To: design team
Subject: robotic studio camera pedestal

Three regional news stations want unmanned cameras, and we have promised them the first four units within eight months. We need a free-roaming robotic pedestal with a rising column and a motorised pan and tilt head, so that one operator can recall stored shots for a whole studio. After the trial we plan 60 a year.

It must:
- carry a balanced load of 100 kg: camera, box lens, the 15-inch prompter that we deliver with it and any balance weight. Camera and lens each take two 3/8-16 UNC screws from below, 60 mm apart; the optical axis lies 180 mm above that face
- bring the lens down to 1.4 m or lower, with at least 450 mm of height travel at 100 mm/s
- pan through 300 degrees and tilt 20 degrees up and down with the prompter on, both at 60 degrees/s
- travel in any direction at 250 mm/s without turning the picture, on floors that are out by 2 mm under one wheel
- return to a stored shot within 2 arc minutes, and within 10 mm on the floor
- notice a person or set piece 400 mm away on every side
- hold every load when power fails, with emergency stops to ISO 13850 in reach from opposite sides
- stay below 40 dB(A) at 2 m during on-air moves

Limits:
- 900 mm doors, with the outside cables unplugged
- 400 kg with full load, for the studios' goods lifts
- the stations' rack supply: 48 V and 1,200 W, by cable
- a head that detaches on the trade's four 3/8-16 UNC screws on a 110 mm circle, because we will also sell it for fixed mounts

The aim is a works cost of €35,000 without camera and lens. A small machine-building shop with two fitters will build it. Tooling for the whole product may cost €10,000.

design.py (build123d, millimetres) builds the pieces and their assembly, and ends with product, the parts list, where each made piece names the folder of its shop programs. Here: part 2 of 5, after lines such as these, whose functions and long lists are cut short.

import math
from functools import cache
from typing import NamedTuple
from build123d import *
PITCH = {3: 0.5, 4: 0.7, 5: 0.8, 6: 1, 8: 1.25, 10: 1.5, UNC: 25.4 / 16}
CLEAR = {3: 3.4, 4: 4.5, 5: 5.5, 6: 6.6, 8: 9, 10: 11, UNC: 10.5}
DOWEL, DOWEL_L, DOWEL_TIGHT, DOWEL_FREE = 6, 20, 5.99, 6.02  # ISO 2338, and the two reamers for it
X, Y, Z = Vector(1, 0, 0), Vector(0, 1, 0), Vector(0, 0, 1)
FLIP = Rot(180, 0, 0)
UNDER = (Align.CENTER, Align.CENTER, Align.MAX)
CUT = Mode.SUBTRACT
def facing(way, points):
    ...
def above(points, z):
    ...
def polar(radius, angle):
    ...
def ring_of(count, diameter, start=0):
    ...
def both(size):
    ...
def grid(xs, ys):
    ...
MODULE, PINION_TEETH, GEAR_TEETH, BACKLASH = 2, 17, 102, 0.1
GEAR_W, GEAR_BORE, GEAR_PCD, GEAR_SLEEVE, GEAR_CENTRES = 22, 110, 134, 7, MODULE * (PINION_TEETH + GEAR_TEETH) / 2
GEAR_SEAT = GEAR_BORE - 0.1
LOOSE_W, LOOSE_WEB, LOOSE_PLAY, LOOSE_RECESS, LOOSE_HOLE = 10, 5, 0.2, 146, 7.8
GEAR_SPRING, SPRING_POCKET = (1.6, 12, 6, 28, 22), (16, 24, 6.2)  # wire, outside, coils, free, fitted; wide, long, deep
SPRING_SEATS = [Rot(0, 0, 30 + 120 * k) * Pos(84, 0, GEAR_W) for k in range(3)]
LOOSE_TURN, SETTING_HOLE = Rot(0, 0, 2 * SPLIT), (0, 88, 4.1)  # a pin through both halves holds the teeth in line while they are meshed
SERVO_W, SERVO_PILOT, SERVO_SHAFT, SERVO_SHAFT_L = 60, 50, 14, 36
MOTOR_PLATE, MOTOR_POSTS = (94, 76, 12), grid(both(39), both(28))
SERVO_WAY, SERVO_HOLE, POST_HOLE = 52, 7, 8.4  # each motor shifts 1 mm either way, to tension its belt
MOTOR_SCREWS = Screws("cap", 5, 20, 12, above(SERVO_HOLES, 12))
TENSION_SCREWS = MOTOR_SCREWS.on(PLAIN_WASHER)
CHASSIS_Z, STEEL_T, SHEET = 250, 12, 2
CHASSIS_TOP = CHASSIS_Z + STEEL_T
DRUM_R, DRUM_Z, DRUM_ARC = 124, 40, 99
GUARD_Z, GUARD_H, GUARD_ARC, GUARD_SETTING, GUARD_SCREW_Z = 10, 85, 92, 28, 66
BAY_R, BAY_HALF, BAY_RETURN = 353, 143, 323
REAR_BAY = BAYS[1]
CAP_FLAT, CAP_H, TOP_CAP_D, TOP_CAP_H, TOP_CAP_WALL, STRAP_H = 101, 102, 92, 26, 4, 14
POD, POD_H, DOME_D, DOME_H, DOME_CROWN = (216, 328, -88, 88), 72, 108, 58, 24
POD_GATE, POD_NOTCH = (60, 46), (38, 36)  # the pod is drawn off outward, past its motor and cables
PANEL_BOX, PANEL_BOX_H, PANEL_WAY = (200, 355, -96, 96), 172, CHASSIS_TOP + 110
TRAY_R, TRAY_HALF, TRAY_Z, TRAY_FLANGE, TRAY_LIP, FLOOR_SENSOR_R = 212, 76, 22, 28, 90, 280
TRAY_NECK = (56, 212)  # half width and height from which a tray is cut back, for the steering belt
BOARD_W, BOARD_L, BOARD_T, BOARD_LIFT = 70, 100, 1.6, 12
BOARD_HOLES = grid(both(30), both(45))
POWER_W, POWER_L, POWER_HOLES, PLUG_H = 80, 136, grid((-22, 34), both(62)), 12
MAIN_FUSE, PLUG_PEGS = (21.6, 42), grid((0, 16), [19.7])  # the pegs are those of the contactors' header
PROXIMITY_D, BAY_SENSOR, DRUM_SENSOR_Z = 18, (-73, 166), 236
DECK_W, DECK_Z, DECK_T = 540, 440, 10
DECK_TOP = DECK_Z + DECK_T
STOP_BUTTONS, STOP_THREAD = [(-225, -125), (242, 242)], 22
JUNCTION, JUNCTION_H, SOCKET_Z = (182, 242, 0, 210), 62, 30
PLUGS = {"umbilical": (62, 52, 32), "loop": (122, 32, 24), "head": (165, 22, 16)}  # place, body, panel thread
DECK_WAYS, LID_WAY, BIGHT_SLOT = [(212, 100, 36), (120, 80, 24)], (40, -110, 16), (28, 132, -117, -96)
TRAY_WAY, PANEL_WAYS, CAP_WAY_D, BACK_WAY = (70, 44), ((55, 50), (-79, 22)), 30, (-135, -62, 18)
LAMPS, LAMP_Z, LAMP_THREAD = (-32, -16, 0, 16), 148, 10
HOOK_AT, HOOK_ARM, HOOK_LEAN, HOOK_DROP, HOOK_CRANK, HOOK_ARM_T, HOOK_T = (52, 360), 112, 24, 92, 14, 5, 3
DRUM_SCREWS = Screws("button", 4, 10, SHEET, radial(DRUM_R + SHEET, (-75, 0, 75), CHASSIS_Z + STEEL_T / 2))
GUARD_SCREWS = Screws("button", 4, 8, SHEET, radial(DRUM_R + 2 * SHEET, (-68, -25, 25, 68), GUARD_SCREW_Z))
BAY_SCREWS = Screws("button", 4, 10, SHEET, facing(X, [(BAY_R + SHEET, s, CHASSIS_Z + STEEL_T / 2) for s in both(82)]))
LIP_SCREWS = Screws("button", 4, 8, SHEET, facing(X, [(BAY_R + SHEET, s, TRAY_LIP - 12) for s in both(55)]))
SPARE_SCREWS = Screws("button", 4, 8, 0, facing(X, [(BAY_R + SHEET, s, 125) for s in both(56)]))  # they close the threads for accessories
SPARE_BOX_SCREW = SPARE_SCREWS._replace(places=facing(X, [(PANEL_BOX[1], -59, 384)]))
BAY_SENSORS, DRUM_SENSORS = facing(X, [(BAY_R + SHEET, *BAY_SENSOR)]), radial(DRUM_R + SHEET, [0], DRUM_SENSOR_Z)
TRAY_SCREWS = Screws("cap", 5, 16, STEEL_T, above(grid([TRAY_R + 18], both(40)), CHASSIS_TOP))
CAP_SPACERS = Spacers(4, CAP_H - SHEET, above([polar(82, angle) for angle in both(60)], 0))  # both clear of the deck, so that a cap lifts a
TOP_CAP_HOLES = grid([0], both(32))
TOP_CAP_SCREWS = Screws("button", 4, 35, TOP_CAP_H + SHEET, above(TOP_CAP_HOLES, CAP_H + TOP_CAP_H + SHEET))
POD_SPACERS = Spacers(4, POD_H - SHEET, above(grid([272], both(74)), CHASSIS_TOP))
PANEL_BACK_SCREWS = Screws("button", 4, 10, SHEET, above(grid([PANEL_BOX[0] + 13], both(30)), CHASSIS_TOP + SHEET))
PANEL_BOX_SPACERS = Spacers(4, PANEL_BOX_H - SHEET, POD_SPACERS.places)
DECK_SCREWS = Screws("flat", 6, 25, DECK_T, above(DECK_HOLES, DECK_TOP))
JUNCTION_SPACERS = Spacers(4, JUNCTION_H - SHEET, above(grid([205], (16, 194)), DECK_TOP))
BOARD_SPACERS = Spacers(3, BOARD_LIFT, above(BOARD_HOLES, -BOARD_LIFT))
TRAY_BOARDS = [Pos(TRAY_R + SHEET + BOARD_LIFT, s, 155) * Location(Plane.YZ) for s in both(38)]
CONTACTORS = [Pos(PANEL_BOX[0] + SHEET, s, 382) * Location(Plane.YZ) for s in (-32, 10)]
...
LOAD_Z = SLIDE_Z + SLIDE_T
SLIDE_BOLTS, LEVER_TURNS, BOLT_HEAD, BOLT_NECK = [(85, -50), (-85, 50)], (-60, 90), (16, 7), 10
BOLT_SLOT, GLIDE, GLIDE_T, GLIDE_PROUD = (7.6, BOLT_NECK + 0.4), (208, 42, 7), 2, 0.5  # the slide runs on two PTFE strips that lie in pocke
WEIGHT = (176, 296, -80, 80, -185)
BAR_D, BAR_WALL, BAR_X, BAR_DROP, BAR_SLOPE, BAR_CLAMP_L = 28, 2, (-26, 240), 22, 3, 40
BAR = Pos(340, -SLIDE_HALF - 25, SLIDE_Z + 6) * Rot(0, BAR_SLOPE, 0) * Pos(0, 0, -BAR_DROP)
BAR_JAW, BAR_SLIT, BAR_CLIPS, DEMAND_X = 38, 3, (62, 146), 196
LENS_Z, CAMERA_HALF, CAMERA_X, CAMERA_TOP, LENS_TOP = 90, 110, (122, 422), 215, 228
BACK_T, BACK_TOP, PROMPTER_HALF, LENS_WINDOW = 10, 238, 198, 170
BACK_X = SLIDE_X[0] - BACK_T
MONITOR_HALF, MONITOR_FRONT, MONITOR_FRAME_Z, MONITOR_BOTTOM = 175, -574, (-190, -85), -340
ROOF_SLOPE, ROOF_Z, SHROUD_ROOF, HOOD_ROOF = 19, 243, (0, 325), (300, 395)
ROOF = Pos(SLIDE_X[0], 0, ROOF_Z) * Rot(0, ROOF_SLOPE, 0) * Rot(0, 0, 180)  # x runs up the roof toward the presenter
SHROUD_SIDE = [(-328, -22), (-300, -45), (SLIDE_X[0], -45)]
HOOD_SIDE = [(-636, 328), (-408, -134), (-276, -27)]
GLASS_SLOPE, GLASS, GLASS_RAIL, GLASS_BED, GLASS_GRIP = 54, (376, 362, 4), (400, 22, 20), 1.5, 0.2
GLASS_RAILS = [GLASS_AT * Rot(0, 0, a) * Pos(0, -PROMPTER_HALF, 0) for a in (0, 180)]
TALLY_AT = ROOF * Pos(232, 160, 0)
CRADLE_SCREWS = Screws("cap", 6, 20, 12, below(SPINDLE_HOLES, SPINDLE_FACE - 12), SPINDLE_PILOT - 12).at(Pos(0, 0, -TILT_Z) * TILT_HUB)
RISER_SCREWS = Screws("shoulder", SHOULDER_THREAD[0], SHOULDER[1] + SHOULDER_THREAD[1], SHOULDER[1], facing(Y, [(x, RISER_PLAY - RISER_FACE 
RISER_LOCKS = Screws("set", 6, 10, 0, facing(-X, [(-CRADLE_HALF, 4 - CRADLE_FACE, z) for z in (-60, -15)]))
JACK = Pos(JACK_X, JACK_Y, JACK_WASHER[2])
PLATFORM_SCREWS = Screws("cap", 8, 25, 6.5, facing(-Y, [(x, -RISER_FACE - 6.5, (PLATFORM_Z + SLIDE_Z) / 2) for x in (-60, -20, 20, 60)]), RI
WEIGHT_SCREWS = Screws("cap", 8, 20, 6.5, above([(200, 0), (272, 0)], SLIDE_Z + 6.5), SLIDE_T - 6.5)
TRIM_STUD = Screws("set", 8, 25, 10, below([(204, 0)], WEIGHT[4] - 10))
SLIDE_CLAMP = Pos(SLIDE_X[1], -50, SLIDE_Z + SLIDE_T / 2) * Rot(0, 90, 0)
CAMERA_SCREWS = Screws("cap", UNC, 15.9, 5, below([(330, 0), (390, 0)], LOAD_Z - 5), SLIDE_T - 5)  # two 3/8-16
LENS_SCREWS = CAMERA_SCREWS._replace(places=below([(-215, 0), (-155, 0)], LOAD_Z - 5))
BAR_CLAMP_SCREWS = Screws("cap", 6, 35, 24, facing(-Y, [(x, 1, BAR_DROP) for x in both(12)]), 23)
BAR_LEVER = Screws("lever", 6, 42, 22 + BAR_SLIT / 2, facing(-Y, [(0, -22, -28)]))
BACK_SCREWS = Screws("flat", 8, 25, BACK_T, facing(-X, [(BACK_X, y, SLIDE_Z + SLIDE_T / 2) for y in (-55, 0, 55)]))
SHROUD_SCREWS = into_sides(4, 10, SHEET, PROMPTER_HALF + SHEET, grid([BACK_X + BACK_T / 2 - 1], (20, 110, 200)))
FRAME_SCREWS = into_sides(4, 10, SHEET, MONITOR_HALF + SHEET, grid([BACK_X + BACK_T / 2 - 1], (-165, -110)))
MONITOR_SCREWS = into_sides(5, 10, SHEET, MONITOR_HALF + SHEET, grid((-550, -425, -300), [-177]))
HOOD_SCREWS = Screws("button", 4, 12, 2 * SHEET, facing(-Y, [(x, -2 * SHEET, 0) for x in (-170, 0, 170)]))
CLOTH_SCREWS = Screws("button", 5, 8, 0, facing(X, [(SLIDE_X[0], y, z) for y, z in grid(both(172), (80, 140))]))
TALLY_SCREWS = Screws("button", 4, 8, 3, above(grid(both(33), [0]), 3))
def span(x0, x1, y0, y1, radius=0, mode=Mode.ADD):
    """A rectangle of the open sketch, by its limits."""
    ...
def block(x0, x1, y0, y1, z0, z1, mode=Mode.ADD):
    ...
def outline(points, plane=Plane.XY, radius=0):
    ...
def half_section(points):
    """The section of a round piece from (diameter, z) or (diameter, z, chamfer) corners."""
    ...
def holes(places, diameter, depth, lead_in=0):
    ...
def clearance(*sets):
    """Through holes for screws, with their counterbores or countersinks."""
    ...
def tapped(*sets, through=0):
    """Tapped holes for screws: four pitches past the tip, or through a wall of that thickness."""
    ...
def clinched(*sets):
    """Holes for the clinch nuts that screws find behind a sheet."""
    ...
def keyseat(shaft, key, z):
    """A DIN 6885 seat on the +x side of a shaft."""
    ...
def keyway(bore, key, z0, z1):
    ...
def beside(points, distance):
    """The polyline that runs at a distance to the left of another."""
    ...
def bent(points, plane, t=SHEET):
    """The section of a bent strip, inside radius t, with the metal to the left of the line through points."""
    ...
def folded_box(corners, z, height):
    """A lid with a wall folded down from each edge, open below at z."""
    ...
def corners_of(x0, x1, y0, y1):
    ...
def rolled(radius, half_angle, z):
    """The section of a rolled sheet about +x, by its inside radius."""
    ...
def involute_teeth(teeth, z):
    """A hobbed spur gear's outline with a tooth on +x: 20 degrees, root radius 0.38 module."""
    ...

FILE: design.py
def make_deck():
    with BuildPart() as part:
        with BuildSketch(Plane.XY.offset(DECK_Z)):
            RectangleRounded(DECK_W, DECK_W, 4)
            span(STAGE_X[0] - 3, STAGE_X[1] + 3, *both(STAGE_HALF + 2), 2, CUT)
            span(*BIGHT_SLOT, 6, CUT)
            for x, y, d in DECK_WAYS:
                with Locations((x, y)):
                    Circle(d / 2, mode=CUT)
            with Locations(*STOP_BUTTONS):
                Circle(STOP_THREAD / 2 + 0.25, mode=CUT)
        extrude(amount=DECK_T)
        holes([REAR_BAY * PANEL_BOX_SPACERS.places[0] * Pos(0, 0, DECK_TOP - CHASSIS_TOP)], 11, DECK_T)  # for the driver of the panel box's inner screw
        clearance(DECK_SCREWS, BRACKET_SCREWS, BOX_FOOT_SCREWS.at(*BOX_SIDES))
        tapped(JUNCTION_SPACERS.studs(), CONVERTER_SCREWS.at(CONVERTER), through=DECK_T)
    return part.part


def make_drum():
    with BuildPart() as part:
        extrude(rolled(DRUM_R, DRUM_ARC, DRUM_Z), CHASSIS_TOP - DRUM_Z)
        clearance(DRUM_SCREWS)
        clinched(GUARD_SCREWS)
        holes(DRUM_SENSORS, PROXIMITY_D, 2 * SHEET)
    return part.part


def make_guard():
    with BuildPart() as part:
        extrude(rolled(DRUM_R + SHEET, GUARD_ARC, GUARD_Z), GUARD_H)
        with BuildSketch(*[Plane(place) for place in GUARD_SCREWS.places]):
            with Locations((GUARD_SETTING / 2 - GUARD_Z, 0)):
                SlotCenterToCenter(GUARD_SETTING, CLEAR[4])
        extrude(amount=2 * SHEET, both=True, mode=CUT)
    return part.part


def make_bay_cover():
    r, s = BAY_R + SHEET, BAY_HALF + SHEET
    with BuildPart() as part:
        extrude(bent([(BAY_RETURN, -s), (r, -s), (r, s), (BAY_RETURN, s)], Plane.XY.offset(GUARD_Z)), CHASSIS_TOP - GUARD_Z)
        clearance(BAY_SCREWS, LIP_SCREWS)
        clinched(SPARE_SCREWS)
        holes(BAY_SENSORS, PROXIMITY_D, SHEET)
    return part.part


def make_tray():
    with BuildPart() as part:
        extrude(bent([(TRAY_R + TRAY_FLANGE, CHASSIS_Z), (TRAY_R, CHASSIS_Z), (TRAY_R, TRAY_Z), (BAY_R, TRAY_Z), (BAY_R, TRAY_LIP)], Plane.XZ), TRAY_HALF, both=True)
        for side in (-1, 1):
            block(TRAY_R, BAY_R, side * TRAY_NECK[0], side * TRAY_HALF, TRAY_NECK[1], CHASSIS_Z, CUT)
        clinched(TRAY_SCREWS, LIP_SCREWS, BOARD_SPACERS.at(*TRAY_BOARDS).studs())
        holes([Pos(FLOOR_SENSOR_R, 0, TRAY_Z + SHEET)], 12.4, SHEET)
        holes(facing(X, [(TRAY_R + SHEET, 0, TRAY_WAY[0])]), TRAY_WAY[1], SHEET)
    return part.part


def make_wheel_cap():
    with BuildPart() as part:
        folded_box(ring_of(6, 2 * CAP_FLAT / math.cos(math.radians(30)), 30), 0, CAP_H)
        clearance(CAP_SPACERS.screws("button", 10, SHEET))
        clinched(TOP_CAP_SCREWS, SLIP_RING_SCREWS)
        holes([Pos(0, 0, CAP_H)], 20, SHEET)
        holes([Pos(*SLIP_LEAD, CAP_H)], 14, SHEET)
        holes([CAP_WAY], CAP_WAY_D, SHEET)  # cable way toward the motor pod
    return part.part


def make_top_cap():
    d, h, wall = TOP_CAP_D, TOP_CAP_H, TOP_CAP_WALL
    with BuildPart() as part:
        revolve(half_section([(0, h - wall), (d - 2 * wall, h - wall), (d - 2 * wall, 0, 0.5), (d, 0, 0.5), (d, h, 2), (0, h)]), Axis.Z)
        holes(above(TOP_CAP_HOLES, h), CLEAR[4], wall)
    return part.part


def make_cap_strap():
    with BuildPart() as part:
        extrude(bent([(-41, 0), (-21, 0), (-21, STRAP_H - SHEET), (21, STRAP_H - SHEET), (21, 0), (41, 0)], Plane.YZ), 9, both=True)
        holes(above(TOP_CAP_HOLES, SHEET), CLEAR[4], SHEET)
    return part.part


def make_motor_pod():
    with BuildPart() as part:
        folded_box(corners_of(POD[0] - 10, *POD[1:]), CHASSIS_TOP, POD_H)
        split(bisect_by=Plane.YZ.offset(POD[0]))
        clearance(POD_SPACERS.screws("button", 10, SHEET), DOME_SCREWS.at(DOME_AT))
        holes([DOME_AT], SERVO_W + 14, SHEET)
        block(POD[0], STEER_R, STEER_S - POD_GATE[0] / 2, STEER_S + POD_GATE[0] / 2, CHASSIS_TOP, CHASSIS_TOP + POD_H, CUT)
        with BuildSketch(Plane.XZ.offset(-POD[3])):
            with Locations((POD[0], CHASSIS_TOP)):
                RectangleRounded(2 * POD_NOTCH[0], 2 * POD_NOTCH[1], 10)
        extrude(amount=SHEET, mode=CUT)
    return part.part


def make_dome():
    r, wall = DOME_D / 2, 3
    with BuildPart() as part:
        with BuildSketch(Plane.XZ):
            for inset, mode in ((0, Mode.ADD), (wall, CUT)):
                with Locations((0, DOME_H - DOME_CROWN)):
                    Ellipse(r - inset, DOME_CROWN - inset, mode=mode)
                span(*both(r - inset), 0, DOME_H - DOME_CROWN, mode=mode)
            span(0, r, 0, DOME_H, mode=Mode.INTERSECT)
        revolve(axis=Axis.Z)
        for side in (-1, 1):
            block(-6, 6, side * 40, side * (r - 2), 0, 14)
        block(-r, 0, *both(POD_GATE[0] / 2), 0, POD_GATE[1], CUT)
        holes([place * Pos(0, 0, -SHEET) for place in DOME_SCREWS.places], 3.1, 12)
    return part.part


def make_panel_box():
    back, front, *sides = PANEL_BOX
    with BuildPart() as hood:
        folded_box(corners_of(*sides, -10, PANEL_BOX_H), back, front - back)
        split(bisect_by=Plane.XZ, keep=Keep.BOTTOM)
    with BuildPart() as part:
        add(Pos(0, 0, CHASSIS_TOP) * Location(Plane.YZ) * hood.part)
        clearance(PANEL_BOX_SPACERS.screws("button", 10, SHEET))
        clinched(HOOK_ARM_SCREWS.at(HOOK_ARM_AT), SPARE_BOX_SCREW)
        holes(facing(X, [(PANEL_BOX[1], s, CHASSIS_TOP + LAMP_Z) for s in LAMPS]), LAMP_THREAD + 0.3, SHEET)
    return part.part


def make_panel_back():
    back, top = PANEL_BOX[0], CHASSIS_TOP + PANEL_BOX_H - SHEET - 0.5
    with BuildPart() as part:
        extrude(bent([(back, top), (back, CHASSIS_TOP), (back + 20, CHASSIS_TOP)], Plane.XZ), PANEL_BOX[3] - SHEET - 0.5, both=True)
        clearance(PANEL_BACK_SCREWS)
        clinched(CONTACTOR_SCREWS.at(*CONTACTORS))
        for s, d in PANEL_WAYS:  # cable ways
            holes(facing(-X, [(back, s, PANEL_WAY)]), d, SHEET)
    return part.part


def make_junction_box():
    with BuildPart() as part:
        folded_box(corners_of(*JUNCTION), DECK_TOP, JUNCTION_H)
        clearance(JUNCTION_SPACERS.screws("button", 10, SHEET))
        for y, _, thread in PLUGS.values():
            holes(facing(X, [(JUNCTION[1], y, DECK_TOP + SOCKET_Z)]), thread + 0.4, SHEET)
    return part.part


def make_hook_arm():
    with BuildPart() as part:
        with BuildSketch():
            with Locations((0, -HOOK_ARM / 2)):
                SlotCenterToCenter(HOOK_ARM, 13, rotation=90)
        extrude(amount=HOOK_ARM_T)
        clearance(HOOK_ARM_SCREWS)
        holes([Pos(0, -HOOK_ARM, HOOK_ARM_T)], HOOK_SCREW.m, HOOK_ARM_T)
    return part.part


def make_hook():
    with BuildPart() as part:
        with BuildSketch():
            Circle(8)
            Polygon((3, -3), (-3, 3), (-HOOK_CRANK - 4, 2 - HOOK_CRANK), (-HOOK_CRANK - 4, -HOOK_DROP), (4 - HOOK_CRANK, -HOOK_DROP), (4 - HOOK_CRANK, -2 - HOOK_CRANK), align=None)
            with Locations((-HOOK_CRANK, -HOOK_DROP)):
                Circle(19)
                Circle(12, mode=CUT)
        extrude(amount=HOOK_T)
        clearance(HOOK_SCREW)
    return part.part


def make_board(width=BOARD_W, length=BOARD_L, screws=BOARD_HOLES):
    with BuildPart() as part:
        with BuildSketch():
            Rectangle(width, length)
        extrude(amount=BOARD_T)
        holes(above(screws, BOARD_T), 3.2, BOARD_T)
    return part.part


make_servo_amplifier = make_motion_processor = make_board


def make_power_board():
    with BuildPart() as part:
        add(make_board(POWER_W, POWER_L, POWER_HOLES))
        holes(above(PLUG_PEGS, BOARD_T), 3, BOARD_T)
        holes(above([MAIN_FUSE], BOARD_T), 2.4, BOARD_T)
    return part.part


# ---------------------------------------------------------------- wheel units
def make_hub():
    seat, width = TAPER[1] - SEAT_GRIP, TAPER[2]
    flange_top = HUB_SEAT + HUB_FLANGE_T
    with BuildPart() as part:
        revolve(half_section([(seat, 0, 0.8), (HUB_SPIGOT - 0.04, 0, 0.8), (HUB_SPIGOT - 0.04, HUB_SEAT), (HUB_FLANGE, HUB_SEAT, 0.5), (HUB_FLANGE, flange_top, 0.5), (HUB_BARREL - 0.04, flange_top),
                              (HUB_BARREL - 0.04, HUB_L, 1), (seat, HUB_L, 0.8), (seat, HUB_L - width), (seat - 7, HUB_L - width), (seat - 7, width + 1), (seat, width + 1)]), Axis.Z)
        clearance(HUB_SCREWS)
    return part.part


def make_spindle():
    d, end = TAPER[0], SPINDLE_FACE - SPINDLE_PILOT
    with BuildPart() as part:
        revolve(half_section([(SPINDLE_BORE, end), (d - 0.04, end, 1), (d - 0.04, SPINDLE_FACE), (SPINDLE_FLANGE, SPINDLE_FACE, 0.5), (SPINDLE_FLANGE, -1, 0.5), (43, -1), (43, 1 - NILOS),
                              (d + SHAFT_GRIP, 1 - NILOS), (d + SHAFT_GRIP, HUB_L), (d, HUB_L + 1), (d, SPINDLE_L, 1.2), (SPINDLE_BORE, SPINDLE_L)]), Axis.Z)
        holes(above(SPINDLE_HOLES, -1), 6, -1 - SPINDLE_FACE)
        holes([SPINDLE_DOWEL], DOWEL_TIGHT, -1 - SPINDLE_FACE)
        keyseat(d, SPINDLE_KEY, SPINDLE_KEY_Z)
    return part.part


def make_index_collar():
    """Passes the locknut's preload to the upper bearing; its flat is the steering's index mark."""
    with BuildPart() as part:
        revolve(half_section([(TAPER[0] + 0.03, HUB_L + NILOS, 0.5), (44, HUB_L + NILOS), (44, HUB_L + 2), (COLLAR_D, HUB_L + 2, 0.5), (COLLAR_D, NUT_Z, 0.5), (TAPER[0] + 0.03, NUT_Z, 0.5)]), Axis.Z)
        keyway(TAPER[0], SPINDLE_KEY, HUB_L, NUT_Z)
        block(-COLLAR_D, -INDEX_FLAT, *both(COLLAR_D), HUB_L, NUT_Z, CUT)
    return part.part


def make_index_bracket():
    with BuildPart() as part:
        extrude(bent([(INDEX_R, INDEX_Z + 12), (INDEX_R, 0), (INDEX_R + 26, 0)], Plane.XZ, BRACKET_T), 14, both=True)
        clearance(INDEX_SCREWS)
        holes(facing(X, [(INDEX_R + BRACKET_T, 0, INDEX_Z)]), 8.4, BRACKET_T)
    return part.part


def make_fork_top():
    with BuildPart() as part:
        with BuildSketch(Plane.XY.offset(FORK_Z)):
            RectangleRounded(CHEEK_W + 4, 2 * (CHEEK_IN + CHEEK_T) + 4, 6)
        extrude(amount=FORK_T)
        holes([Pos(0, 0, FORK_Z + FORK_T)], TAPER[0], FORK_T, 0.5)
        block(*both(LEAD_CHANNEL[0] / 2), -CHEEK_W, 0, FORK_Z, FORK_Z + LEAD_CHANNEL[1], CUT)  # the motor's lead and its plug pass here
        clearance(CHEEK_SCREWS, FORK_SCREWS)
        holes(above([tuple(place.position)[:2] for place in CHEEK_DOWELS + [SPINDLE_DOWEL]], FORK_Z + FORK_T), DOWEL_FREE, FORK_T)
    return part.part


def cheek(side):
    """A fork's cheek with its bearing seat, open toward the wheel."""
    with BuildSketch(Plane.XZ.offset(-side * (CHEEK_IN + CHEEK_T / 2))) as sketch:
        with Locations((0, AXLE_Z)):
            Circle(CHEEK_NOSE)
        Polygon((-CHEEK_NOSE, AXLE_Z), (CHEEK_NOSE, AXLE_Z), (CHEEK_W / 2, 140), (CHEEK_W / 2, FORK_Z), (-CHEEK_W / 2, FORK_Z), (-CHEEK_W / 2, 140), align=None)
        fillet(sketch.vertices().filter_by_position(Axis.Y, AXLE_Z - 1, 141), 20)
    extrude(sketch.sketch, CHEEK_T / 2, both=True)
    inside = facing(Y * -side, [(0, side * CHEEK_IN, AXLE_Z)])
    holes(inside, AXLE_BEARING[1], AXLE_BEARING[2], 0.5)
    holes(inside, AXLE_BEARING[1] - 6, CHEEK_T)
    tapped(CHEEK_SCREWS)
    holes(CHEEK_DOWELS, DOWEL_TIGHT, DOWEL_L / 2 + 3)


def make_motor_cheek():
    with BuildPart() as part:
        cheek(1)
        holes([WHEEL_SERVO * FLIP], SERVO_WAY, CHEEK_T, 0.5)
        holes(WHEEL_MOTOR_SCREWS.places, SERVO_HOLE, WHEEL_MOTOR_SCREWS.grip)
    return part.part


def make_plain_cheek():
    with BuildPart() as part:
        cheek(-1)
        with BuildSketch(Plane.XZ.offset(CHEEK_IN)):
            span(*both(SERVO_W / 2 + 2), WHEEL_SERVO.position.Z - SERVO_W / 2 - 2, FORK_Z + 10, 7)
        extrude(amount=CHEEK_T, mode=CUT)
    return part.part


def make_axle():
    d, seat = AXLE_BEARING[0], -CHEEK_IN - AXLE_BEARING[2]
    with BuildPart() as part:
        revolve(half_section([(0, seat - 5), (AXLE_SHOULDER, seat - 5, 0.5), (AXLE_SHOULDER, seat), (d, seat), (d, AXLE_END, 0.8), (0, AXLE_END)]), Axis.Z)
        keyseat(d, WHEEL_KEY, 0)
        keyseat(d, AXLE_KEY, AXLE_KEY_Z)
        tapped(AXLE_SCREW)
    return part.part


def make_wheel_hub():
    w, bore = WHEEL_W / 2, AXLE_BEARING[0] + 0.02
    with BuildPart() as part:
        revolve(half_section([(bore, -w, 0.5), (RIM_D, -w, 1), (RIM_D, w, 1), (bore, w, 0.5)]), Axis.Z)
        holes(above(ring_of(6, 70, 30), w), 20, WHEEL_W)
        keyway(AXLE_BEARING[0], WHEEL_KEY, -w, w)
    return part.part


def make_axle_sleeve():
    length = CHEEK_IN - WHEEL_W / 2
    with BuildPart() as part:
        revolve(half_section([(20.2, 0, 0.3), (AXLE_SHOULDER, 0, 0.3), (AXLE_SHOULDER, length, 0.3), (20.2, length, 0.3)]), Axis.Z)
    return part.part


def make_caster_post():
    foot, seat, top = CASTER_H + CASTER_TRAVEL - HUB_Z, CASTER_H + CASTER_SPRING[4] - HUB_Z, HUB_SEAT + HUB_FLANGE_T
    (bush, length), guide, bore = CASTER_BUSH, CASTER_SPRING[1] - 2 * CASTER_SPRING[0] - 2, CASTER_STEM + 0.5
    with BuildPart() as part:
        revolve(half_section([(bush, foot, 0.5), (guide, foot, 1), (guide, seat), (SWIVEL_D, seat, 1), (SWIVEL_D, -4), (HUB_SPIGOT - 0.04, -4, 1), (HUB_SPIGOT - 0.04, HUB_SEAT), (HUB_FLANGE, HUB_SEAT, 0.5),
                              (HUB_FLANGE, top, 0.5), (bush, top, 0.5), (bush, top - length), (bore, top - length), (bore, foot + length), (bush, foot + length)]), Axis.Z)
        clearance(HUB_SCREWS)
    return part.part


def coil_spring(wire, outside, coils, free, fitted):
    with BuildSketch() as section:
        Circle(outside / 2)
        Circle(outside / 2 - wire, mode=CUT)
    extrude(section.sketch, fitted)


def make_caster_spring():
    with BuildPart() as part:
        coil_spring(*CASTER_SPRING)
    return part.part


# ---------------------------------------------------------------- column
def make_floor_plate():
    with BuildPart() as part:
        with BuildSketch(Plane.XY.offset(FLOOR_Z)) as sketch:
            span(*FLOOR_PLATE)
            chamfer(sketch.vertices(), 24)
        extrude(amount=STEEL_T)
        clearance(FLOOR_SCREWS.at(*WELLS), MAST_SCREWS.at(MAST), HOUSING_SCREWS.at(SCREW))
        holes(above(STRUTS, FLOOR_TOP), 8, STEEL_T)
        holes([frame * place * FLIP for frame, places in ((MAST, MAST_DOWELS), (SCREW, HOUSING_DOWELS)) for place in places], DOWEL_FREE, STEEL_T)
        tapped(LIFT_SPACERS.studs(), through=STEEL_T)
    return part.part


def make_well_side():
    with BuildPart() as part:
        with BuildSketch(Plane.XZ):
            span(*WELL_X, FLOOR_TOP, CHASSIS_Z)
            span(WELL_X[0] + 70, WELL_X[1] - 70, FLOOR_TOP + 60, CHASSIS_Z - 60, 25, CUT)
        extrude(amount=STEEL_T / 2, both=True)
        tapped(WELL_SCREWS, FLOOR_SCREWS)
    return part.part


def make_mast():
    with BuildPart() as part:
        with BuildSketch():
            Rectangle(MAST_W, MAST_D)
            Rectangle(MAST_W - 2 * MAST_WALL, MAST_D - 2 * MAST_WALL, mode=CUT)
        extrude(amount=MAST_H)
        for side in (-1, 1):
            block(*both(RAIL_W / 2 + 0.05), side * RAIL_SEAT, side * MAST_D, 0, MAST_H, CUT)
        tapped(RAIL_SCREWS.at(*RAILS), LIMIT_SCREWS.at(*LIMITS), through=MAST_WALL)
        tapped(MAST_SCREWS, MAST_CAP_SCREWS)
        holes(MAST_DOWELS, DOWEL_TIGHT, DOWEL_L / 2 + 3)
    return part.part


def make_mast_cap():
    with BuildPart() as part:
        with BuildSketch(Plane.XY.offset(MAST_H)):
            RectangleRounded(MAST_W, 2 * STAGE_IN - 4, 8)
            RectangleRounded(60, 50, 8, mode=CUT)
        extrude(amount=MAST_CAP_T)
        clearance(MAST_CAP_SCREWS)
    return part.part


def make_buffer():
    with BuildPart() as part:
        with BuildSketch():
            RectangleRounded(CARRIAGE_W, 22, 3)
        extrude(amount=BUFFER_T)
    return part.part


def make_screw_housing():
    d, height = SCREW_HOUSING
    seat, gap = THRUST_Z + THRUST[2], 0.3  # the foot stays clear of the floor plate, so that the screws clamp the bearing
    with BuildPart() as part:
        revolve(half_section([(THRUST[1], gap, 0.8), (d, gap, 0.5), (d, height, 1), (32, height), (32, seat), (THRUST[1], seat)]), Axis.Z)
        tapped(HOUSING_SCREWS)
        holes(HOUSING_DOWELS, DOWEL_TIGHT, DOWEL_L / 2 + 3)
    return part.part


def make_thrust_ring():
    with BuildPart() as part:
        revolve(half_section([(33, 0, 0.3), (THRUST[1] - 0.2, 0, 0.5), (THRUST[1] - 0.2, THRUST_Z, 0.5), (33, THRUST_Z, 0.3)]), Axis.Z)
    return part.part


def make_motor_plate():
    with BuildPart() as part:
        with BuildSketch():
            RectangleRounded(*MOTOR_PLATE[:2], 6)
            Circle(SERVO_PILOT / 2 + 0.2, mode=CUT)
        extrude(amount=MOTOR_PLATE[2])
        clearance(MOTOR_SCREWS)
        holes(above(MOTOR_POSTS, MOTOR_PLATE[2]), POST_HOLE, MOTOR_PLATE[2])
    return part.part


def stage_side(side):
    x0, x1 = STAGE_X[0] + END_T, STAGE_X[1] - END_T
    block(x0, x1, side * STAGE_IN, side * STAGE_HALF, 0, STAGE_H)
    with BuildSketch(Plane.XZ.offset(-side * STAGE_IN)) as groove:
        for z in (SHELF_Z, BRIDGE_Z):
            span(SHELF_X - 12, x1 + 12, z, z + SHELF_T + 0.1, 9)
    extrude(groove.sketch, -side * DADO, mode=CUT)
    block(x0, x1, side * STAGE_IN, side * (STAGE_IN + DADO), STAGE_H - TOP_T, STAGE_H, CUT)
    clearance(CARRIAGE_SCREWS, SHELF_SCREWS, BRIDGE_SCREWS, TOP_SCREWS)
    tapped(END_SCREWS)
    tapped(SPARE_STAGE_SCREWS, LEAD_SCREW.at(STAGE_CLAMP), through=WALL_T)
    with Locations(*SPARE_STAGE_SCREWS.places):
        Cone(2.5, 5.6, 3.1, align=UNDER, mode=CUT)


def make_near_stage_side():
    with BuildPart() as part:
        stage_side(-1)
    return part.part


def make_far_stage_side():
    with BuildPart() as part:
        add(make_near_stage_side().mirror(Plane.XZ))
    return part.part


def make_stage_front():
    with BuildPart() as part:
        block(STAGE_X[0], STAGE_X[0] + END_T, *both(STAGE_HALF), 0, STAGE_H)
        clearance(END_SCREWS)
    return part.part


def make_stage_rear():
    with BuildPart() as part:
        with BuildSketch(Plane.YZ.offset(STAGE_X[1] - END_T)):
            span(*both(STAGE_HALF), 0, STAGE_H)
            span(*both(BELT_GATE[0] / 2), -BELT_GATE[1], BELT_GATE[1], 8, CUT)
        extrude(amount=END_T)
        clearance(END_SCREWS)
    return part.part


def make_nut_shelf():
    with BuildPart() as part:
        block(SHELF_X, STAGE_X[1] - END_T - 0.5, *both(STAGE_IN + DADO), SHELF_Z, SHELF_Z + SHELF_T)
        holes([NUT_AT * FLIP], SCREW_NUT[0] + 0.5, SHELF_T, 0.5)
        holes(above(STRUTS, SHELF_Z + SHELF_T), STRUT_D + 3, SHELF_T)
        tapped(NUT_SCREWS.at(NUT_AT), through=SHELF_T)
        tapped(SHELF_SCREWS)
    return part.part


def make_strut_bridge():
    with BuildPart() as part:
        block(SHELF_X, STAGE_X[1] - END_T - 0.5, *both(STAGE_IN + DADO), BRIDGE_Z, BRIDGE_Z + SHELF_T)
        holes([Pos(SCREW_X, 0, BRIDGE_Z + SHELF_T)], SCREW_D + 5, SHELF_T)
        holes(above(STRUTS, BRIDGE_Z + SHELF_T), CLEAR[8], SHELF_T)
        tapped(BRIDGE_SCREWS)
    return part.part


def make_stage_top():
    with BuildPart() as part:
        block(STAGE_X[0] + END_T + 0.2, STAGE_X[1] - END_T - 0.2, *both(STAGE_IN + DADO), STAGE_H - TOP_T, STAGE_H)
        clearance(HEAD_BOLTS)
        tapped(TOP_SCREWS)
    return part.part

def make_box_side():
    with BuildPart() as part:
        block(BOX_X[0] + END_T, BOX_X[1] - END_T, *both(WALL_T / 2), DECK_TOP, BOX_TOP - LID_T)
        tapped(BOX_FOOT_SCREWS, LID_SCREWS, BOX_END_SCREWS.at(BOX_SIDES[0]), LEAD_SCREW.at(BOX_CLAMP))
        tapped(EARTH_SCREW, through=WALL_T)
    return part.part


def make_box_end():
    with BuildPart() as part:
        block(BOX_X[1] - END_T, BOX_X[1], *both(BOX_HALF), DECK_TOP, BOX_TOP - LID_T)
        clearance(BOX_END_SCREWS)
    return part.part


def make_box_lid():
    with BuildPart() as part:
        with BuildSketch(Plane.XY.offset(BOX_TOP - LID_T)):
            span(*BOX_X, *both(BOX_HALF))
            span(STAGE_X[0] - 2, STAGE_X[1] + 2, *both(STAGE_HALF + 2), 1, CUT)
            with Locations(LID_WAY[:2]):
                Circle(LID_WAY[2] / 2, mode=CUT)
        extrude(amount=LID_T)
        clearance(LID_SCREWS.at(*BOX_SIDES))
    return part.part


def make_wiper():
    with BuildPart() as part:
        with BuildSketch(Plane.XY.offset(BOX_TOP - LID_T - WIPER_T)):
            span(STAGE_X[0] - 5.5, STAGE_X[1] + 12, *both(STAGE_HALF + 6), 2)
            span(STAGE_X[0] + WIPER_GRIP, STAGE_X[1] - WIPER_GRIP, *both(STAGE_HALF - WIPER_GRIP), mode=CUT)
        extrude(amount=WIPER_T)
    return part.part


# ---------------------------------------------------------------- head
def make_pan_ring():
    tip, gear_top, pilot_top, (recess, depth) = PAN_DECK - MAGNET_TIP, RING_H + GEAR_W + LOOSE_WEB, CROSSED_Z + 6, RING_RECESS
    with BuildPart() as part:
        revolve(half_section([(0, depth), (recess, depth), (recess, 0, 1), (RING_D, 0, 1), (RING_D, RING_H, 0.5), (GEAR_SEAT, RING_H), (GEAR_SEAT, gear_top, 0.5), (CROSSED_SPLIT - 5, gear_top),
                              (CROSSED_SPLIT - 5, CROSSED_Z), (CROSSED[0] - 0.02, CROSSED_Z), (CROSSED[0] - 0.02, pilot_top, 1), (21, pilot_top), (21, tip - 1, 0.5), (MAGNET[0] + 0.1, tip - 1),
                              (MAGNET[0] + 0.1, tip - MAGNET[1]), (0, tip - MAGNET[1])]), Axis.Z)
        tapped(HEAD_BOLTS.at(Rot(0, 0, -PAN_POSE) * Pos(0, 0, -STAGE_H)), GEAR_SCREWS.at(PAN_GEAR))
        clearance(INNER_RING_SCREWS.at(CROSSED_AT))
    return part.part


def spring_pockets(frame, side):
    """Half of each spring's room: the fixed gear (side -1) takes one end of it, the loose gear (side 1) the other."""
    (width, length, depth), end = SPRING_POCKET, side * GEAR_SPRING[4] / 2
    with BuildSketch(*[Plane(frame * seat) for seat in SPRING_SEATS]) as pockets:
        span(*both(width / 2), end, end - side * length, 2)
    extrude(pockets.sketch, side * depth, mode=CUT)
    holes([Pos(*SETTING_HOLE[:2], GEAR_W + LOOSE_W)], SETTING_HOLE[2], GEAR_W + LOOSE_W)


def make_gear_wheel():
    with BuildPart() as part:
        extrude(involute_teeth(GEAR_TEETH, 0), GEAR_W, dir=Z)
        holes([Pos(0, 0, 0) * FLIP], GEAR_BORE, GEAR_W, 0.8)
        holes(GEAR_SCREWS.places, GEAR_SLEEVE, GEAR_SCREWS.grip)
        spring_pockets(Location(), -1)
    return part.part


def make_loose_gear():
    with BuildPart() as part:
        extrude(involute_teeth(GEAR_TEETH, GEAR_W), LOOSE_W, dir=Z)
        holes([Pos(0, 0, GEAR_W) * FLIP], GEAR_BORE + LOOSE_PLAY, LOOSE_W, 0.5)
        holes([Pos(0, 0, GEAR_W + LOOSE_W)], LOOSE_RECESS, LOOSE_W - LOOSE_WEB + LOOSE_PLAY)
        holes(GEAR_SCREWS.at(LOOSE_TURN.inverse()).places, LOOSE_HOLE, GEAR_SCREWS.grip)
        spring_pockets(LOOSE_TURN.inverse(), 1)
    return part.part


def make_gear_spring():
    with BuildPart() as part:
        coil_spring(*GEAR_SPRING)
    return part.part


def make_pinion():
    d = PINION_BEARING[0]
    with BuildPart() as part:
        extrude(involute_teeth(PINION_TEETH, -PINION_NECK - PINION_W), PINION_W, dir=Z)
        revolve(half_section([(0, -PINION_NECK), (20, -PINION_NECK), (20, 0), (d, 0), (d, PINION_END, 0.6), (0, PINION_END)]), Axis.Z)
        keyseat(d, SMALL_KEY, PINION_KEY_Z)
        tapped(PINION_SCREW)
    return part.part


def make_gear_hub():
    bore, foot, top = TAPER[0] + 0.03, HUB_L + NILOS, TILT_GEAR_Z + GEAR_HUB_T
    with BuildPart() as part:
        revolve(half_section([(bore, foot, 0.5), (44, foot), (44, GEAR_HUB_Z), (GEAR_SEAT, GEAR_HUB_Z, 0.5), (GEAR_SEAT, TILT_GEAR_Z), (GEAR_HUB_D, TILT_GEAR_Z, 0.5), (GEAR_HUB_D, top, 0.5),
                              (NUT_CUP, top, 0.5), (NUT_CUP, NUT_Z), (bore, NUT_Z, 0.5)]), Axis.Z)
        keyway(TAPER[0], SPINDLE_KEY, HUB_L, NUT_Z)
        tapped(GEAR_SCREWS.at(TILT_GEAR), through=GEAR_HUB_T)
        tapped(STRIKER_SCREWS)
    return part.part


def make_striker():
    with BuildPart() as part:
        with BuildSketch(Plane.XY.offset(GEAR_HUB_Z)) as sketch:
            Circle(STRIKER_RING[1] / 2)
            span(*both(STRIKER_W / 2), 0, STOP_R + 5, 2)
            fillet(sketch.vertices().filter_by_position(Axis.Y, STRIKER_RING[0] / 2, STRIKER_RING[1] / 2), 8)
            Circle(STRIKER_RING[0] / 2, mode=CUT)
        extrude(amount=-STRIKER_T)
        clearance(STRIKER_SCREWS)
    return part.part


def make_tilt_stop():
    with BuildPart() as part:
        with BuildSketch():
            Circle(STOP_D / 2)
        extrude(amount=STOP_T)
        holes([Pos(0, 0, STOP_T)], STOP_BOLT[0], STOP_T)
    return part.part


def make_stop_buffer():
    with BuildPart() as part:
        with BuildSketch(Plane.XY.offset(STOP_T)):
            Circle(STOP_BUFFER / 2)
            Circle(STOP_D / 2 + 0.02, mode=CUT)
        extrude(amount=-STRIKER_T)
    return part.part


def make_stop_tab():
    """The washer of a stop's bolt; it carries the switch, which stands in the same slot and keeps it from turning."""
    with BuildPart() as part:
        with BuildSketch():
            with Locations((SWITCH_AHEAD / 2, 0)):
                SlotCenterToCenter(SWITCH_AHEAD, TAB_W)
        extrude(amount=-TAB_T)
        holes([Pos(0, 0, 0)], 8.4, TAB_T)
        holes([Pos(SWITCH_AHEAD, 0, 0)], 8, TAB_T)
    return part.part


def make_sensor_bridge():
    with BuildPart() as part:
        with BuildSketch(Plane.XY.offset(BRIDGE_FACE)) as sketch:
            (left, low), (right, _) = [tuple(post.position)[:2] for post in BRIDGE_POSTS.places]
            Polygon((left - 9, low - 9), (right + 9, low - 9), (right + 9, low + 6), (18, 16), (-18, 16), (left - 9, low + 6), align=None)
            fillet(sketch.vertices(), 6)
            Circle(10, mode=CUT)
        extrude(amount=-BRIDGE_T)
        clearance(BRIDGE_POSTS.screws("flat", 10, BRIDGE_T))
        tapped(SENSOR_SCREWS.at(Pos(0, 0, BRIDGE_FACE)), through=BRIDGE_T)
    return part.part


def make_magnet_holder():
    tip, seat, shank = BRIDGE_FACE - MAGNET_TIP, MAGNET[0] + 0.1, SPINDLE_BORE - 0.05
    with BuildPart() as part:
        revolve(half_section([(0, SPINDLE_L - 12), (shank, SPINDLE_L - 12, 0.5), (shank, SPINDLE_L), (20, SPINDLE_L), (20, tip - 1, 0.5), (seat, tip - 1), (seat, tip - MAGNET[1]), (0, tip - MAGNET[1])]), Axis.Z)
    return part.part


def pinion_seat(frame):
    """The seat of a pinion's bearing, open toward the teeth, with two retaining screws at its rim."""
    holes([frame * FLIP], PINION_BEARING[1], PINION_BEARING[2], 0.3)
    holes([frame * FLIP], PINION_BEARING[1] - 6, PLATE_T)
    tapped(RETAINER_SCREWS.at(frame))


def pan_outline(inset, out):
    """The D of the pan housing, narrowed where it passes between the post's sides."""
    half = HEAD_HALF - SHEET - inset
    Circle(half)
    span(*both(half), -POST_IN + 1, 0)
    if out > POST_IN:
        span(*both(POST_HALF - inset), -out, 0)


def make_pan_plate():
    underside = [Pos(0, 0, PAN_PLATE_Z) * FLIP]
    with BuildPart() as part:
        with BuildSketch(Plane.XY.offset(PAN_PLATE_Z)) as sketch:
            Circle(HEAD_HALF - SHEET)
            Polygon(*[(side * x, y) for side in (1, -1) for x, y in [(POST_HALF, -PAN_PLATE_OUT), (POST_HALF, -POST_IN + 5), (HEAD_HALF - SHEET, -POST_IN + 19), (HEAD_HALF - SHEET, 0)][::side]], align=None)
            fillet(sketch.vertices().filter_by_position(Axis.Y, -POST_IN, -POST_IN + 6), 12)
        extrude(amount=PLATE_T)
        holes(underside, CROSSED[1], CROSSED_Z + CROSSED[2] - PAN_PLATE_Z, 0.5)
        holes(underside, CROSSED_SPLIT + 5, CROSSED_Z + CROSSED[2] - PAN_PLATE_Z + 1)
        holes(underside, 24, PLATE_T)
        holes([Pos(PAN_SERVO.position.X, PAN_SERVO.position.Y, PAN_DECK)], 14, PLATE_T)
        pinion_seat(PAN_PINION)
        clearance(POST_FOOT_SCREWS)
        tapped(OUTER_RING_SCREWS.at(CROSSED_AT), FOOT_SIDE_SCREWS, SKIRT_SCREWS, PAN_SPACERS.studs(), PAN_LID_SPACERS.studs(), PAN_FLOOR_SPACERS.studs(), BOARD_SPACERS.at(*HEAD_BOARDS).studs())
        tapped(SENSOR_SCREWS.at(SENSORS[0]))
    return part.part


def post_outline(out):
    """An upright plate of the post: arched on top, with ways for the pan belt and the cables in its foot."""
    with BuildSketch(Plane.XZ.offset(out)) as sketch:
        with Locations((0, TILT_Z)):
            Circle(HEAD_HALF - SHEET)
        span(*both(POST_HALF), PAN_DECK, TILT_Z)
        span(*both(POST_HALF), PAN_DECK, TILT_Z + HEAD_HALF, mode=Mode.INTERSECT)
        for x0, x1 in (BELT_WAY, CABLE_WAY):
            span(x0, x1, PAN_DECK - WAY_H, PAN_DECK + WAY_H, 10, CUT)
    return sketch.sketch


def make_post_plate():
    with BuildPart() as part:
        extrude(post_outline(POST_IN), POST_T)
        holes([TILT_HUB * Pos(0, 0, HUB_SEAT)], HUB_SPIGOT, POST_T, 0.5)
        holes(TENSION_SCREWS.at(TILT_SERVO).down(POST_IN - DRIVE_OUT), SERVO_HOLE, DRIVE_OUT - POST_IN)  # for the driver of the tilt motor's screws
        holes([TILT_PINION * Pos(0, 0, DRIVE_OUT - POST_IN)], 11, POST_T)  # the pulley's screw comes out here, to let the belt by
        tapped(HUB_SCREWS.at(TILT_HUB), through=POST_T)
        tapped(POST_SIDE_SCREWS, POST_FOOT_SCREWS, ARCH_SCREWS)
    return part.part


def make_drive_plate():
    with BuildPart() as part:
        extrude(post_outline(DRIVE_OUT - PLATE_T), PLATE_T)
        holes([Pos(0, -DRIVE_OUT, TILT_Z) * Rot(90, 0, 0)], HUB_BARREL, PLATE_T, 0.5)
        pinion_seat(TILT_PINION)
        with BuildSketch(Plane(TILT_SERVO)):
            RectangleRounded(SERVO_W + 6, SERVO_W + 6, 7)
        extrude(amount=-SERVO_RECESS, mode=CUT)
        holes([TILT_SERVO * FLIP], SERVO_WAY, PLATE_T)
        holes(MOTOR_SCREWS.at(TILT_SERVO).places, SERVO_HOLE, MOTOR_SCREWS.grip)
        holes(MOTOR_SCREWS.at(TILT_SERVO).down(-PLATE_T), 13, PLATE_T)
        play = math.degrees((STOP_SLOT - STOP_BOLT[0]) / 2 / STOP_R)
        last = TILT_RANGE + STOP_LEAD - play
        with BuildSketch(Plane(TILT_HUB * Pos(0, 0, DRIVE_FACE))):
            SlotArc(Edge.make_three_point_arc(*[polar(STOP_R, 90 + angle) for angle in (-last, 0, last)]), STOP_SLOT)
        extrude(amount=-PLATE_T, mode=CUT)
        tapped(DRIVE_SIDE_SCREWS, POST_FOOT_SCREWS, ARCH_SCREWS, BRIDGE_POSTS.at(TILT_HUB).studs())
    return part.part


def make_rear_post_side():
    lower, upper = [[(p.X, p.Y) for p in beside(cover, SHEET)] for cover in (LOWER_COVER, UPPER_COVER)]
    foot = [(POST_IN, TILT_Z), (POST_IN, RING_SHOWN), (ARCH_OUT, RING_SHOWN), (ARCH_OUT, lower[0][1])]
    tip = [(ARCH_OUT + 5, TILT_Z + 16), (ARCH_OUT + 0.5, TILT_Z + 16), (ARCH_OUT + 0.5, TILT_Z)]
    under_bends = lower[1:4] + upper[2:3]
    with BuildPart() as part:
        with BuildSketch(Plane.YZ.offset(POST_HALF)) as sketch:
            Polygon(*[(-out, z) for out, z in foot + lower[1:4] + [(upper[0][0], lower[3][1])] + upper[1:3] + tip], align=None)
            fillet([v for v in sketch.vertices() if any(math.dist((-v.X, v.Y), p) < 0.1 for p in under_bends)], 2 * SHEET)
        extrude(amount=SIDE_T)
        clearance(POST_SIDE_SCREWS, DRIVE_SIDE_SCREWS, FOOT_SIDE_SCREWS)
        tapped(LOWER_COVER_SCREWS, UPPER_COVER_SCREWS)
    return part.part


def make_front_post_side():
    with BuildPart() as part:
        add(make_rear_post_side().mirror(Plane.YZ))
    return part.part


def make_pan_skirt():
    with BuildPart() as part:
        with BuildSketch(Plane.XY.offset(RING_SHOWN)):
            for half, mode in ((HEAD_HALF, Mode.ADD), (HEAD_HALF - SHEET, CUT)):
                Circle(half, mode=mode)
                span(*both(half), -POST_IN + 0.5, 0, mode=mode)
        extrude(amount=PAN_TOP - RING_SHOWN)
        clearance(SKIRT_SCREWS)
    return part.part


def make_pan_lid():
    with BuildPart() as part:
        with BuildSketch(Plane.XY.offset(PAN_TOP - SHEET)):
            pan_outline(0.5, POST_IN)
        extrude(amount=SHEET)
        clearance(PAN_LID_SPACERS.screws("button", 10, SHEET))
    return part.part


def make_pan_floor():
    with BuildPart() as part:
        with BuildSketch(Plane.XY.offset(RING_SHOWN)):
            pan_outline(0.5, ARCH_OUT - 10)
            Circle(RING_D / 2 + 2, mode=CUT)
        extrude(amount=SHEET)
        extrude(bent([(-ARCH_OUT, PAN_PLATE_Z - 0.5), (-ARCH_OUT, RING_SHOWN), (20 - ARCH_OUT, RING_SHOWN)], Plane.YZ), POST_HALF - 0.5, both=True)
        clearance(PAN_FLOOR_SPACERS.screws("button", 10, SHEET))
    return part.part


def make_arch():
    with BuildPart() as part:
        with BuildSketch(Plane.XZ.offset(POST_IN)):
            with Locations((0, TILT_Z)):
                Circle(HEAD_HALF)
                Circle(HEAD_HALF - SHEET, mode=CUT)
            span(*both(HEAD_HALF), 0, TILT_Z + 0.5, mode=CUT)
        extrude(amount=ARCH_OUT - POST_IN)
        clearance(ARCH_SCREWS)
    return part.part


def make_arch_face():
    with BuildPart() as part:
        with BuildSketch(Plane.XZ.offset(ARCH_OUT - SHEET)):
            with Locations((0, TILT_Z)):
                Circle(HEAD_HALF - SHEET)
            span(*both(HEAD_HALF), 0, TILT_Z + 0.5, mode=CUT)
            span(*both(50), 0, TILT_Z + 20, 6, CUT)  # for the tilt sensor, behind the upper cover
        extrude(amount=SHEET)
    return part.part


def make_lower_cover():
    with BuildPart() as part:
        extrude(bent([(-out, z) for out, z in LOWER_COVER[::-1]], Plane.YZ), HEAD_HALF, both=True)
        with BuildSketch(Plane(ON_COVER)):
            span(PANEL[0] + PANEL_RIM, PANEL[1] - PANEL_RIM, PANEL[2] + PANEL_RIM, PANEL[3] - PANEL_RIM, 6)
            with Locations((VENT[0], (VENT[1] + VENT[2]) / 2)), GridLocations(7, 0, 3, 1):
                SlotOverall(VENT[2] - VENT[1], 4, rotation=90)
            with Locations(FUSE_AT):
                Circle(FUSE_THREAD / 2 + 0.2)
        extrude(amount=-SHEET, mode=CUT)
        clearance(LOWER_COVER_SCREWS)
        clinched(PANEL_SCREWS.at(ON_COVER))
    return part.part


def make_upper_cover():
    with BuildPart() as part:
        extrude(bent([(-out, z) for out, z in UPPER_COVER[::-1]], Plane.YZ), HEAD_HALF, both=True)
        clearance(UPPER_COVER_SCREWS)
    return part.part


def make_connector_panel():
    with BuildPart() as part:
        with BuildSketch():
            span(*PANEL, 2)
        extrude(amount=SHEET)
        clearance(PANEL_SCREWS)
        holes(above(PANEL_PLUGS, SHEET), PLUGS["head"][2] + 0.4, SHEET)
        holes(above(PANEL_BUTTONS + PANEL_LAMPS + [PANEL_KNOB], SHEET), BUSH + 0.3, SHEET)
    return part.part


def make_name_plate():
    with BuildPart() as part:
        with BuildSketch():
            RectangleRounded(*NAME_PLATE[:2], 2)
        extrude(amount=NAME_PLATE[2])
    return part.part


# ---------------------------------------------------------------- cradle and prompter
def make_cradle():
    with BuildPart() as part:
        with BuildSketch(Plane.XZ.offset(CRADLE_FACE - CRADLE_LIP)) as sketch:
            span(*both(CRADLE_HALF), *CRADLE_Z)
            span(0, JACK_EAR[0], -JACK_EAR[1], 0)
            fillet(sketch.vertices(), 6.5)
        extrude(amount=SPINDLE_PILOT + CRADLE_LIP)
        block(*both(RISER_HALF + SLIDE_PLAY), -CRADLE_FACE, CRADLE_LIP - CRADLE_FACE, *CRADLE_Z, CUT)
        block(CRADLE_HALF, JACK_EAR[0], -CRADLE_FACE, CRADLE_LIP - CRADLE_FACE, *CRADLE_Z, CUT)
        holes([Pos(JACK_X, JACK_Y, 0)], CLEAR[JACK_D], JACK_EAR[1])
        holes(RISER_SCREWS.places, SHOULDER[0] + 0.1, SHOULDER[1])
        tapped(RISER_LOCKS, through=RISER_LOCKS.length)
        holes(facing(-Y, [(0, -CRADLE_OUT, 0)]), TAPER[0], SPINDLE_PILOT, 0.5)
        clearance(CRADLE_SCREWS)
        tapped(RISER_SCREWS, through=SPINDLE_PILOT)
        holes([Pos(0, 0, -TILT_Z) * TILT_HUB * SPINDLE_DOWEL], DOWEL_FREE, SPINDLE_PILOT - 1 - SPINDLE_FACE)
    return part.part


def make_riser():
    x, (low, high) = RISER_BOLTS
    with BuildPart() as part:
        with BuildSketch(Plane.XZ.offset(RISER_FACE)) as sketch:
            span(*both(RISER_HALF), PLATFORM_Z, RISER_TOP)
            fillet(sketch.vertices().group_by(Axis.Y)[-1], 12)
        extrude(amount=RISER_T)
        for width, depth in ((SHOULDER[0] + 0.4, RISER_T), (SHOULDER_HEAD[0] + 1, RISER_SINK)):
            with BuildSketch(Plane.XZ.offset(RISER_FACE)):
                with Locations(*grid(both(x), [(low + high) / 2])):
                    SlotCenterToCenter(high - low + 2 * RISE - 0.4, width, rotation=90)
            extrude(amount=depth, mode=CUT)
        clearance(PLATFORM_SCREWS)
    return part.part


def make_platform():
    with BuildPart() as part:
        with BuildSketch(Plane.XY.offset(PLATFORM_Z)) as sketch:
            span(*both(PLATFORM_HALF), -RISER_FACE, PLATFORM_FAR, 8)
            span(2 * JACK_X - PLATFORM_HALF, PLATFORM_HALF, -CRADLE_OUT, 0, 8)
            fillet(sketch.vertices().sort_by_distance((2 * JACK_X - PLATFORM_HALF, -RISER_FACE))[0], 8.5)
        extrude(amount=SLIDE_Z + LIP - PLATFORM_Z)
        block(*both(PLATFORM_HALF), *both(SLIDE_HALF + SLIDE_PLAY), SLIDE_Z - GLIDE_PROUD, SLIDE_Z + LIP, CUT)
        with BuildSketch(Plane.XY.offset(SLIDE_Z)):
            with Locations(*[(0, y) for _, y in SLIDE_BOLTS]):
                RectangleRounded(GLIDE[0] + 0.6, GLIDE[1] + 0.6, GLIDE[2])
        extrude(amount=-GLIDE_T, mode=CUT)
        with BuildSketch(Plane.XY.offset(PLATFORM_Z)):
            with Locations(*SLIDE_BOLTS):
                SlotCenterToCenter(*BOLT_SLOT)
        extrude(amount=SLIDE_Z - PLATFORM_Z, mode=CUT)
        tapped(PLATFORM_SCREWS)
        holes([JACK], JACK_D, JACK_L)
    return part.part


def make_glide_strip():
    x, y = SLIDE_BOLTS[0]
    with BuildPart() as part:
        with BuildSketch(Plane.XY.offset(SLIDE_Z)):
            with Locations((0, y)):
                RectangleRounded(*GLIDE)
            with Locations((x, y)):
                SlotCenterToCenter(BOLT_SLOT[0], BOLT_SLOT[1] + 1, mode=CUT)
        extrude(amount=-GLIDE_T)
    return part.part


def make_slide():
    with BuildPart() as part:
        block(*SLIDE_X, *both(SLIDE_HALF), SLIDE_Z, LOAD_Z)
        for width, depth, longer in ((BOLT_NECK + 0.4, SLIDE_T, 7.2), (BOLT_HEAD[0] + 0.6, BOLT_HEAD[1], 20)):
            with BuildSketch(Plane.XY.offset(LOAD_Z)):
                with Locations(*[(x - sum(BALANCE) / 2, y) for x, y in SLIDE_BOLTS]):
                    SlotCenterToCenter(BALANCE[1] - BALANCE[0] + longer, width)
            extrude(amount=-depth, mode=CUT)
        clearance(WEIGHT_SCREWS, CAMERA_SCREWS, LENS_SCREWS)
        tapped(BACK_SCREWS, BAR_CLAMP_SCREWS.at(BAR), CLAMP_SCREWS["loop"].at(SLIDE_CLAMP))
    return part.part


def make_balance_weight():
    with BuildPart() as part:
        block(*WEIGHT, SLIDE_Z)
        tapped(WEIGHT_SCREWS, TRIM_STUD)
    return part.part


def make_bar_clamp():
    with BuildPart() as part:
        with BuildSketch(Plane.YZ):
            span(-22, 25, -BAR_JAW, BAR_DROP + 7.5, 3)
            Circle(BAR_D / 2, mode=CUT)
            span(*both(BAR_SLIT / 2), -BAR_JAW, 0, mode=CUT)
        extrude(amount=BAR_CLAMP_L / 2, both=True)
        clearance(BAR_CLAMP_SCREWS, BAR_LEVER._replace(grip=22))
        tapped(BAR_LEVER, through=24)
    return part.part


def make_rear_bar():
    with BuildPart() as part:
        with BuildSketch(Plane.YZ.offset(BAR_X[0])):
            Circle(BAR_D / 2)
            Circle(BAR_D / 2 - BAR_WALL, mode=CUT)
        extrude(amount=BAR_X[1] - BAR_X[0])
    return part.part


def make_prompter_back():
    with BuildPart() as part:
        with BuildSketch(Plane.YZ.offset(BACK_X)):
            span(*both(PROMPTER_HALF), SHROUD_SIDE[-1][1], BACK_TOP, 3)
            span(*both(MONITOR_HALF), MONITOR_FRAME_Z[0], 0, 3)
            with Locations((0, LENS_Z)):
                Circle(LENS_WINDOW / 2, mode=CUT)
            with Locations(BACK_WAY[:2]):
                Circle(BACK_WAY[2] / 2, mode=CUT)
        extrude(amount=BACK_T)
        clearance(BACK_SCREWS)
        tapped(SHROUD_SCREWS, FRAME_SCREWS)
        tapped(CLOTH_SCREWS, through=BACK_T)
    return part.part


def make_monitor_frame():
    half = MONITOR_HALF + SHEET
    with BuildPart() as part:
        extrude(bent([(SLIDE_X[0], half), (MONITOR_FRONT, half), (MONITOR_FRONT, -half), (SLIDE_X[0], -half)], Plane.XY.offset(MONITOR_FRAME_Z[0])), MONITOR_FRAME_Z[1] - MONITOR_FRAME_Z[0])
        clearance(FRAME_SCREWS, MONITOR_SCREWS)
    return part.part


def roofed(roof, side, half, lift):
    """A roof on the prompter's slope with a shaped side folded down at each edge."""
    drop = 14
    extrude(bent([(half, lift - drop), (half, lift), (-half, lift), (-half, lift - drop)], Plane(ROOF * Location(Plane.YZ.offset(roof[0])))), roof[1] - roof[0])
    eaves = [(ROOF * Pos(s, 0, lift - drop)).position for s in roof]
    for y in (half - SHEET, -half):
        extrude(outline([(p.X, p.Z) for p in eaves] + side, Plane.XZ.offset(y)), SHEET)


def make_shroud():
    with BuildPart() as part:
        roofed(SHROUD_ROOF, SHROUD_SIDE + [(SLIDE_X[0], ROOF_Z - 30)], PROMPTER_HALF + SHEET, 0)
        clearance(SHROUD_SCREWS, HOOD_SCREWS.at(*GLASS_RAILS))
        clinched(TALLY_SCREWS.at(TALLY_AT))
    return part.part


def make_hood():
    with BuildPart() as part:
        roofed(HOOD_ROOF, HOOD_SIDE + [(-524, 322)], PROMPTER_HALF + 2 * SHEET, SHEET)
        clearance(HOOD_SCREWS.at(*GLASS_RAILS))
    return part.part


def glass_slot(bed, mode):
    with BuildSketch(Plane.XZ.offset(-GLASS_RAIL[1])) as slot:
        SlotCenterToCenter(GLASS[0], GLASS[2] + 2 * bed)
    extrude(slot.sketch, GLASS[1] / 2 + GLASS_RAIL[1] - PROMPTER_HALF + GLASS_BED, mode=mode)


def make_glass_channel():
    with BuildPart() as part:
        glass_slot(GLASS_BED, Mode.ADD)
        block(*both(GLASS[0] / 2), PROMPTER_HALF - GLASS[1] / 2, GLASS_RAIL[1], *both(GLASS[2] / 2), CUT)
    return part.part


def make_glass_rail():
    length, depth, width = GLASS_RAIL
    with BuildPart() as part:
        block(*both(length / 2), 0, depth, *both(width / 2))
        glass_slot(GLASS_BED - GLASS_GRIP, CUT)
        tapped(HOOD_SCREWS)
    return part.part


# ---------------------------------------------------------------- bought parts, to their catalogue sizes
def thread(male, d, pitch, start, end, at=(0, 0)):
    return {"male": male, "d": d, "pitch": pitch, "from": [*at, start], "to": [*at, end]}


def threads_for(s, depth):
    """The tapped holes of a bought part that a set of screws goes into."""
    return [{"male": False, "d": s.m, "pitch": PITCH[s.m], "from": list((p * Pos(0, 0, -s.grip)).position), "to": list((p * Pos(0, 0, -s.grip - depth)).position)} for p in s.places]


def hexagon(flats, z0, z1, mode=Mode.ADD):
    extrude(outline(ring_of(6, flats / math.cos(math.radians(30))), Plane.XY.offset(z0)), z1 - z0, mode=mode)


@cache
def make_round(*points):
    with BuildPart() as part:
        revolve(half_section(points), Axis.Z)
    return part.part


def make_ring(bore, outside, z0, z1):
    return make_round((bore, z0), (outside, z0), (outside, z1), (bore, z1))
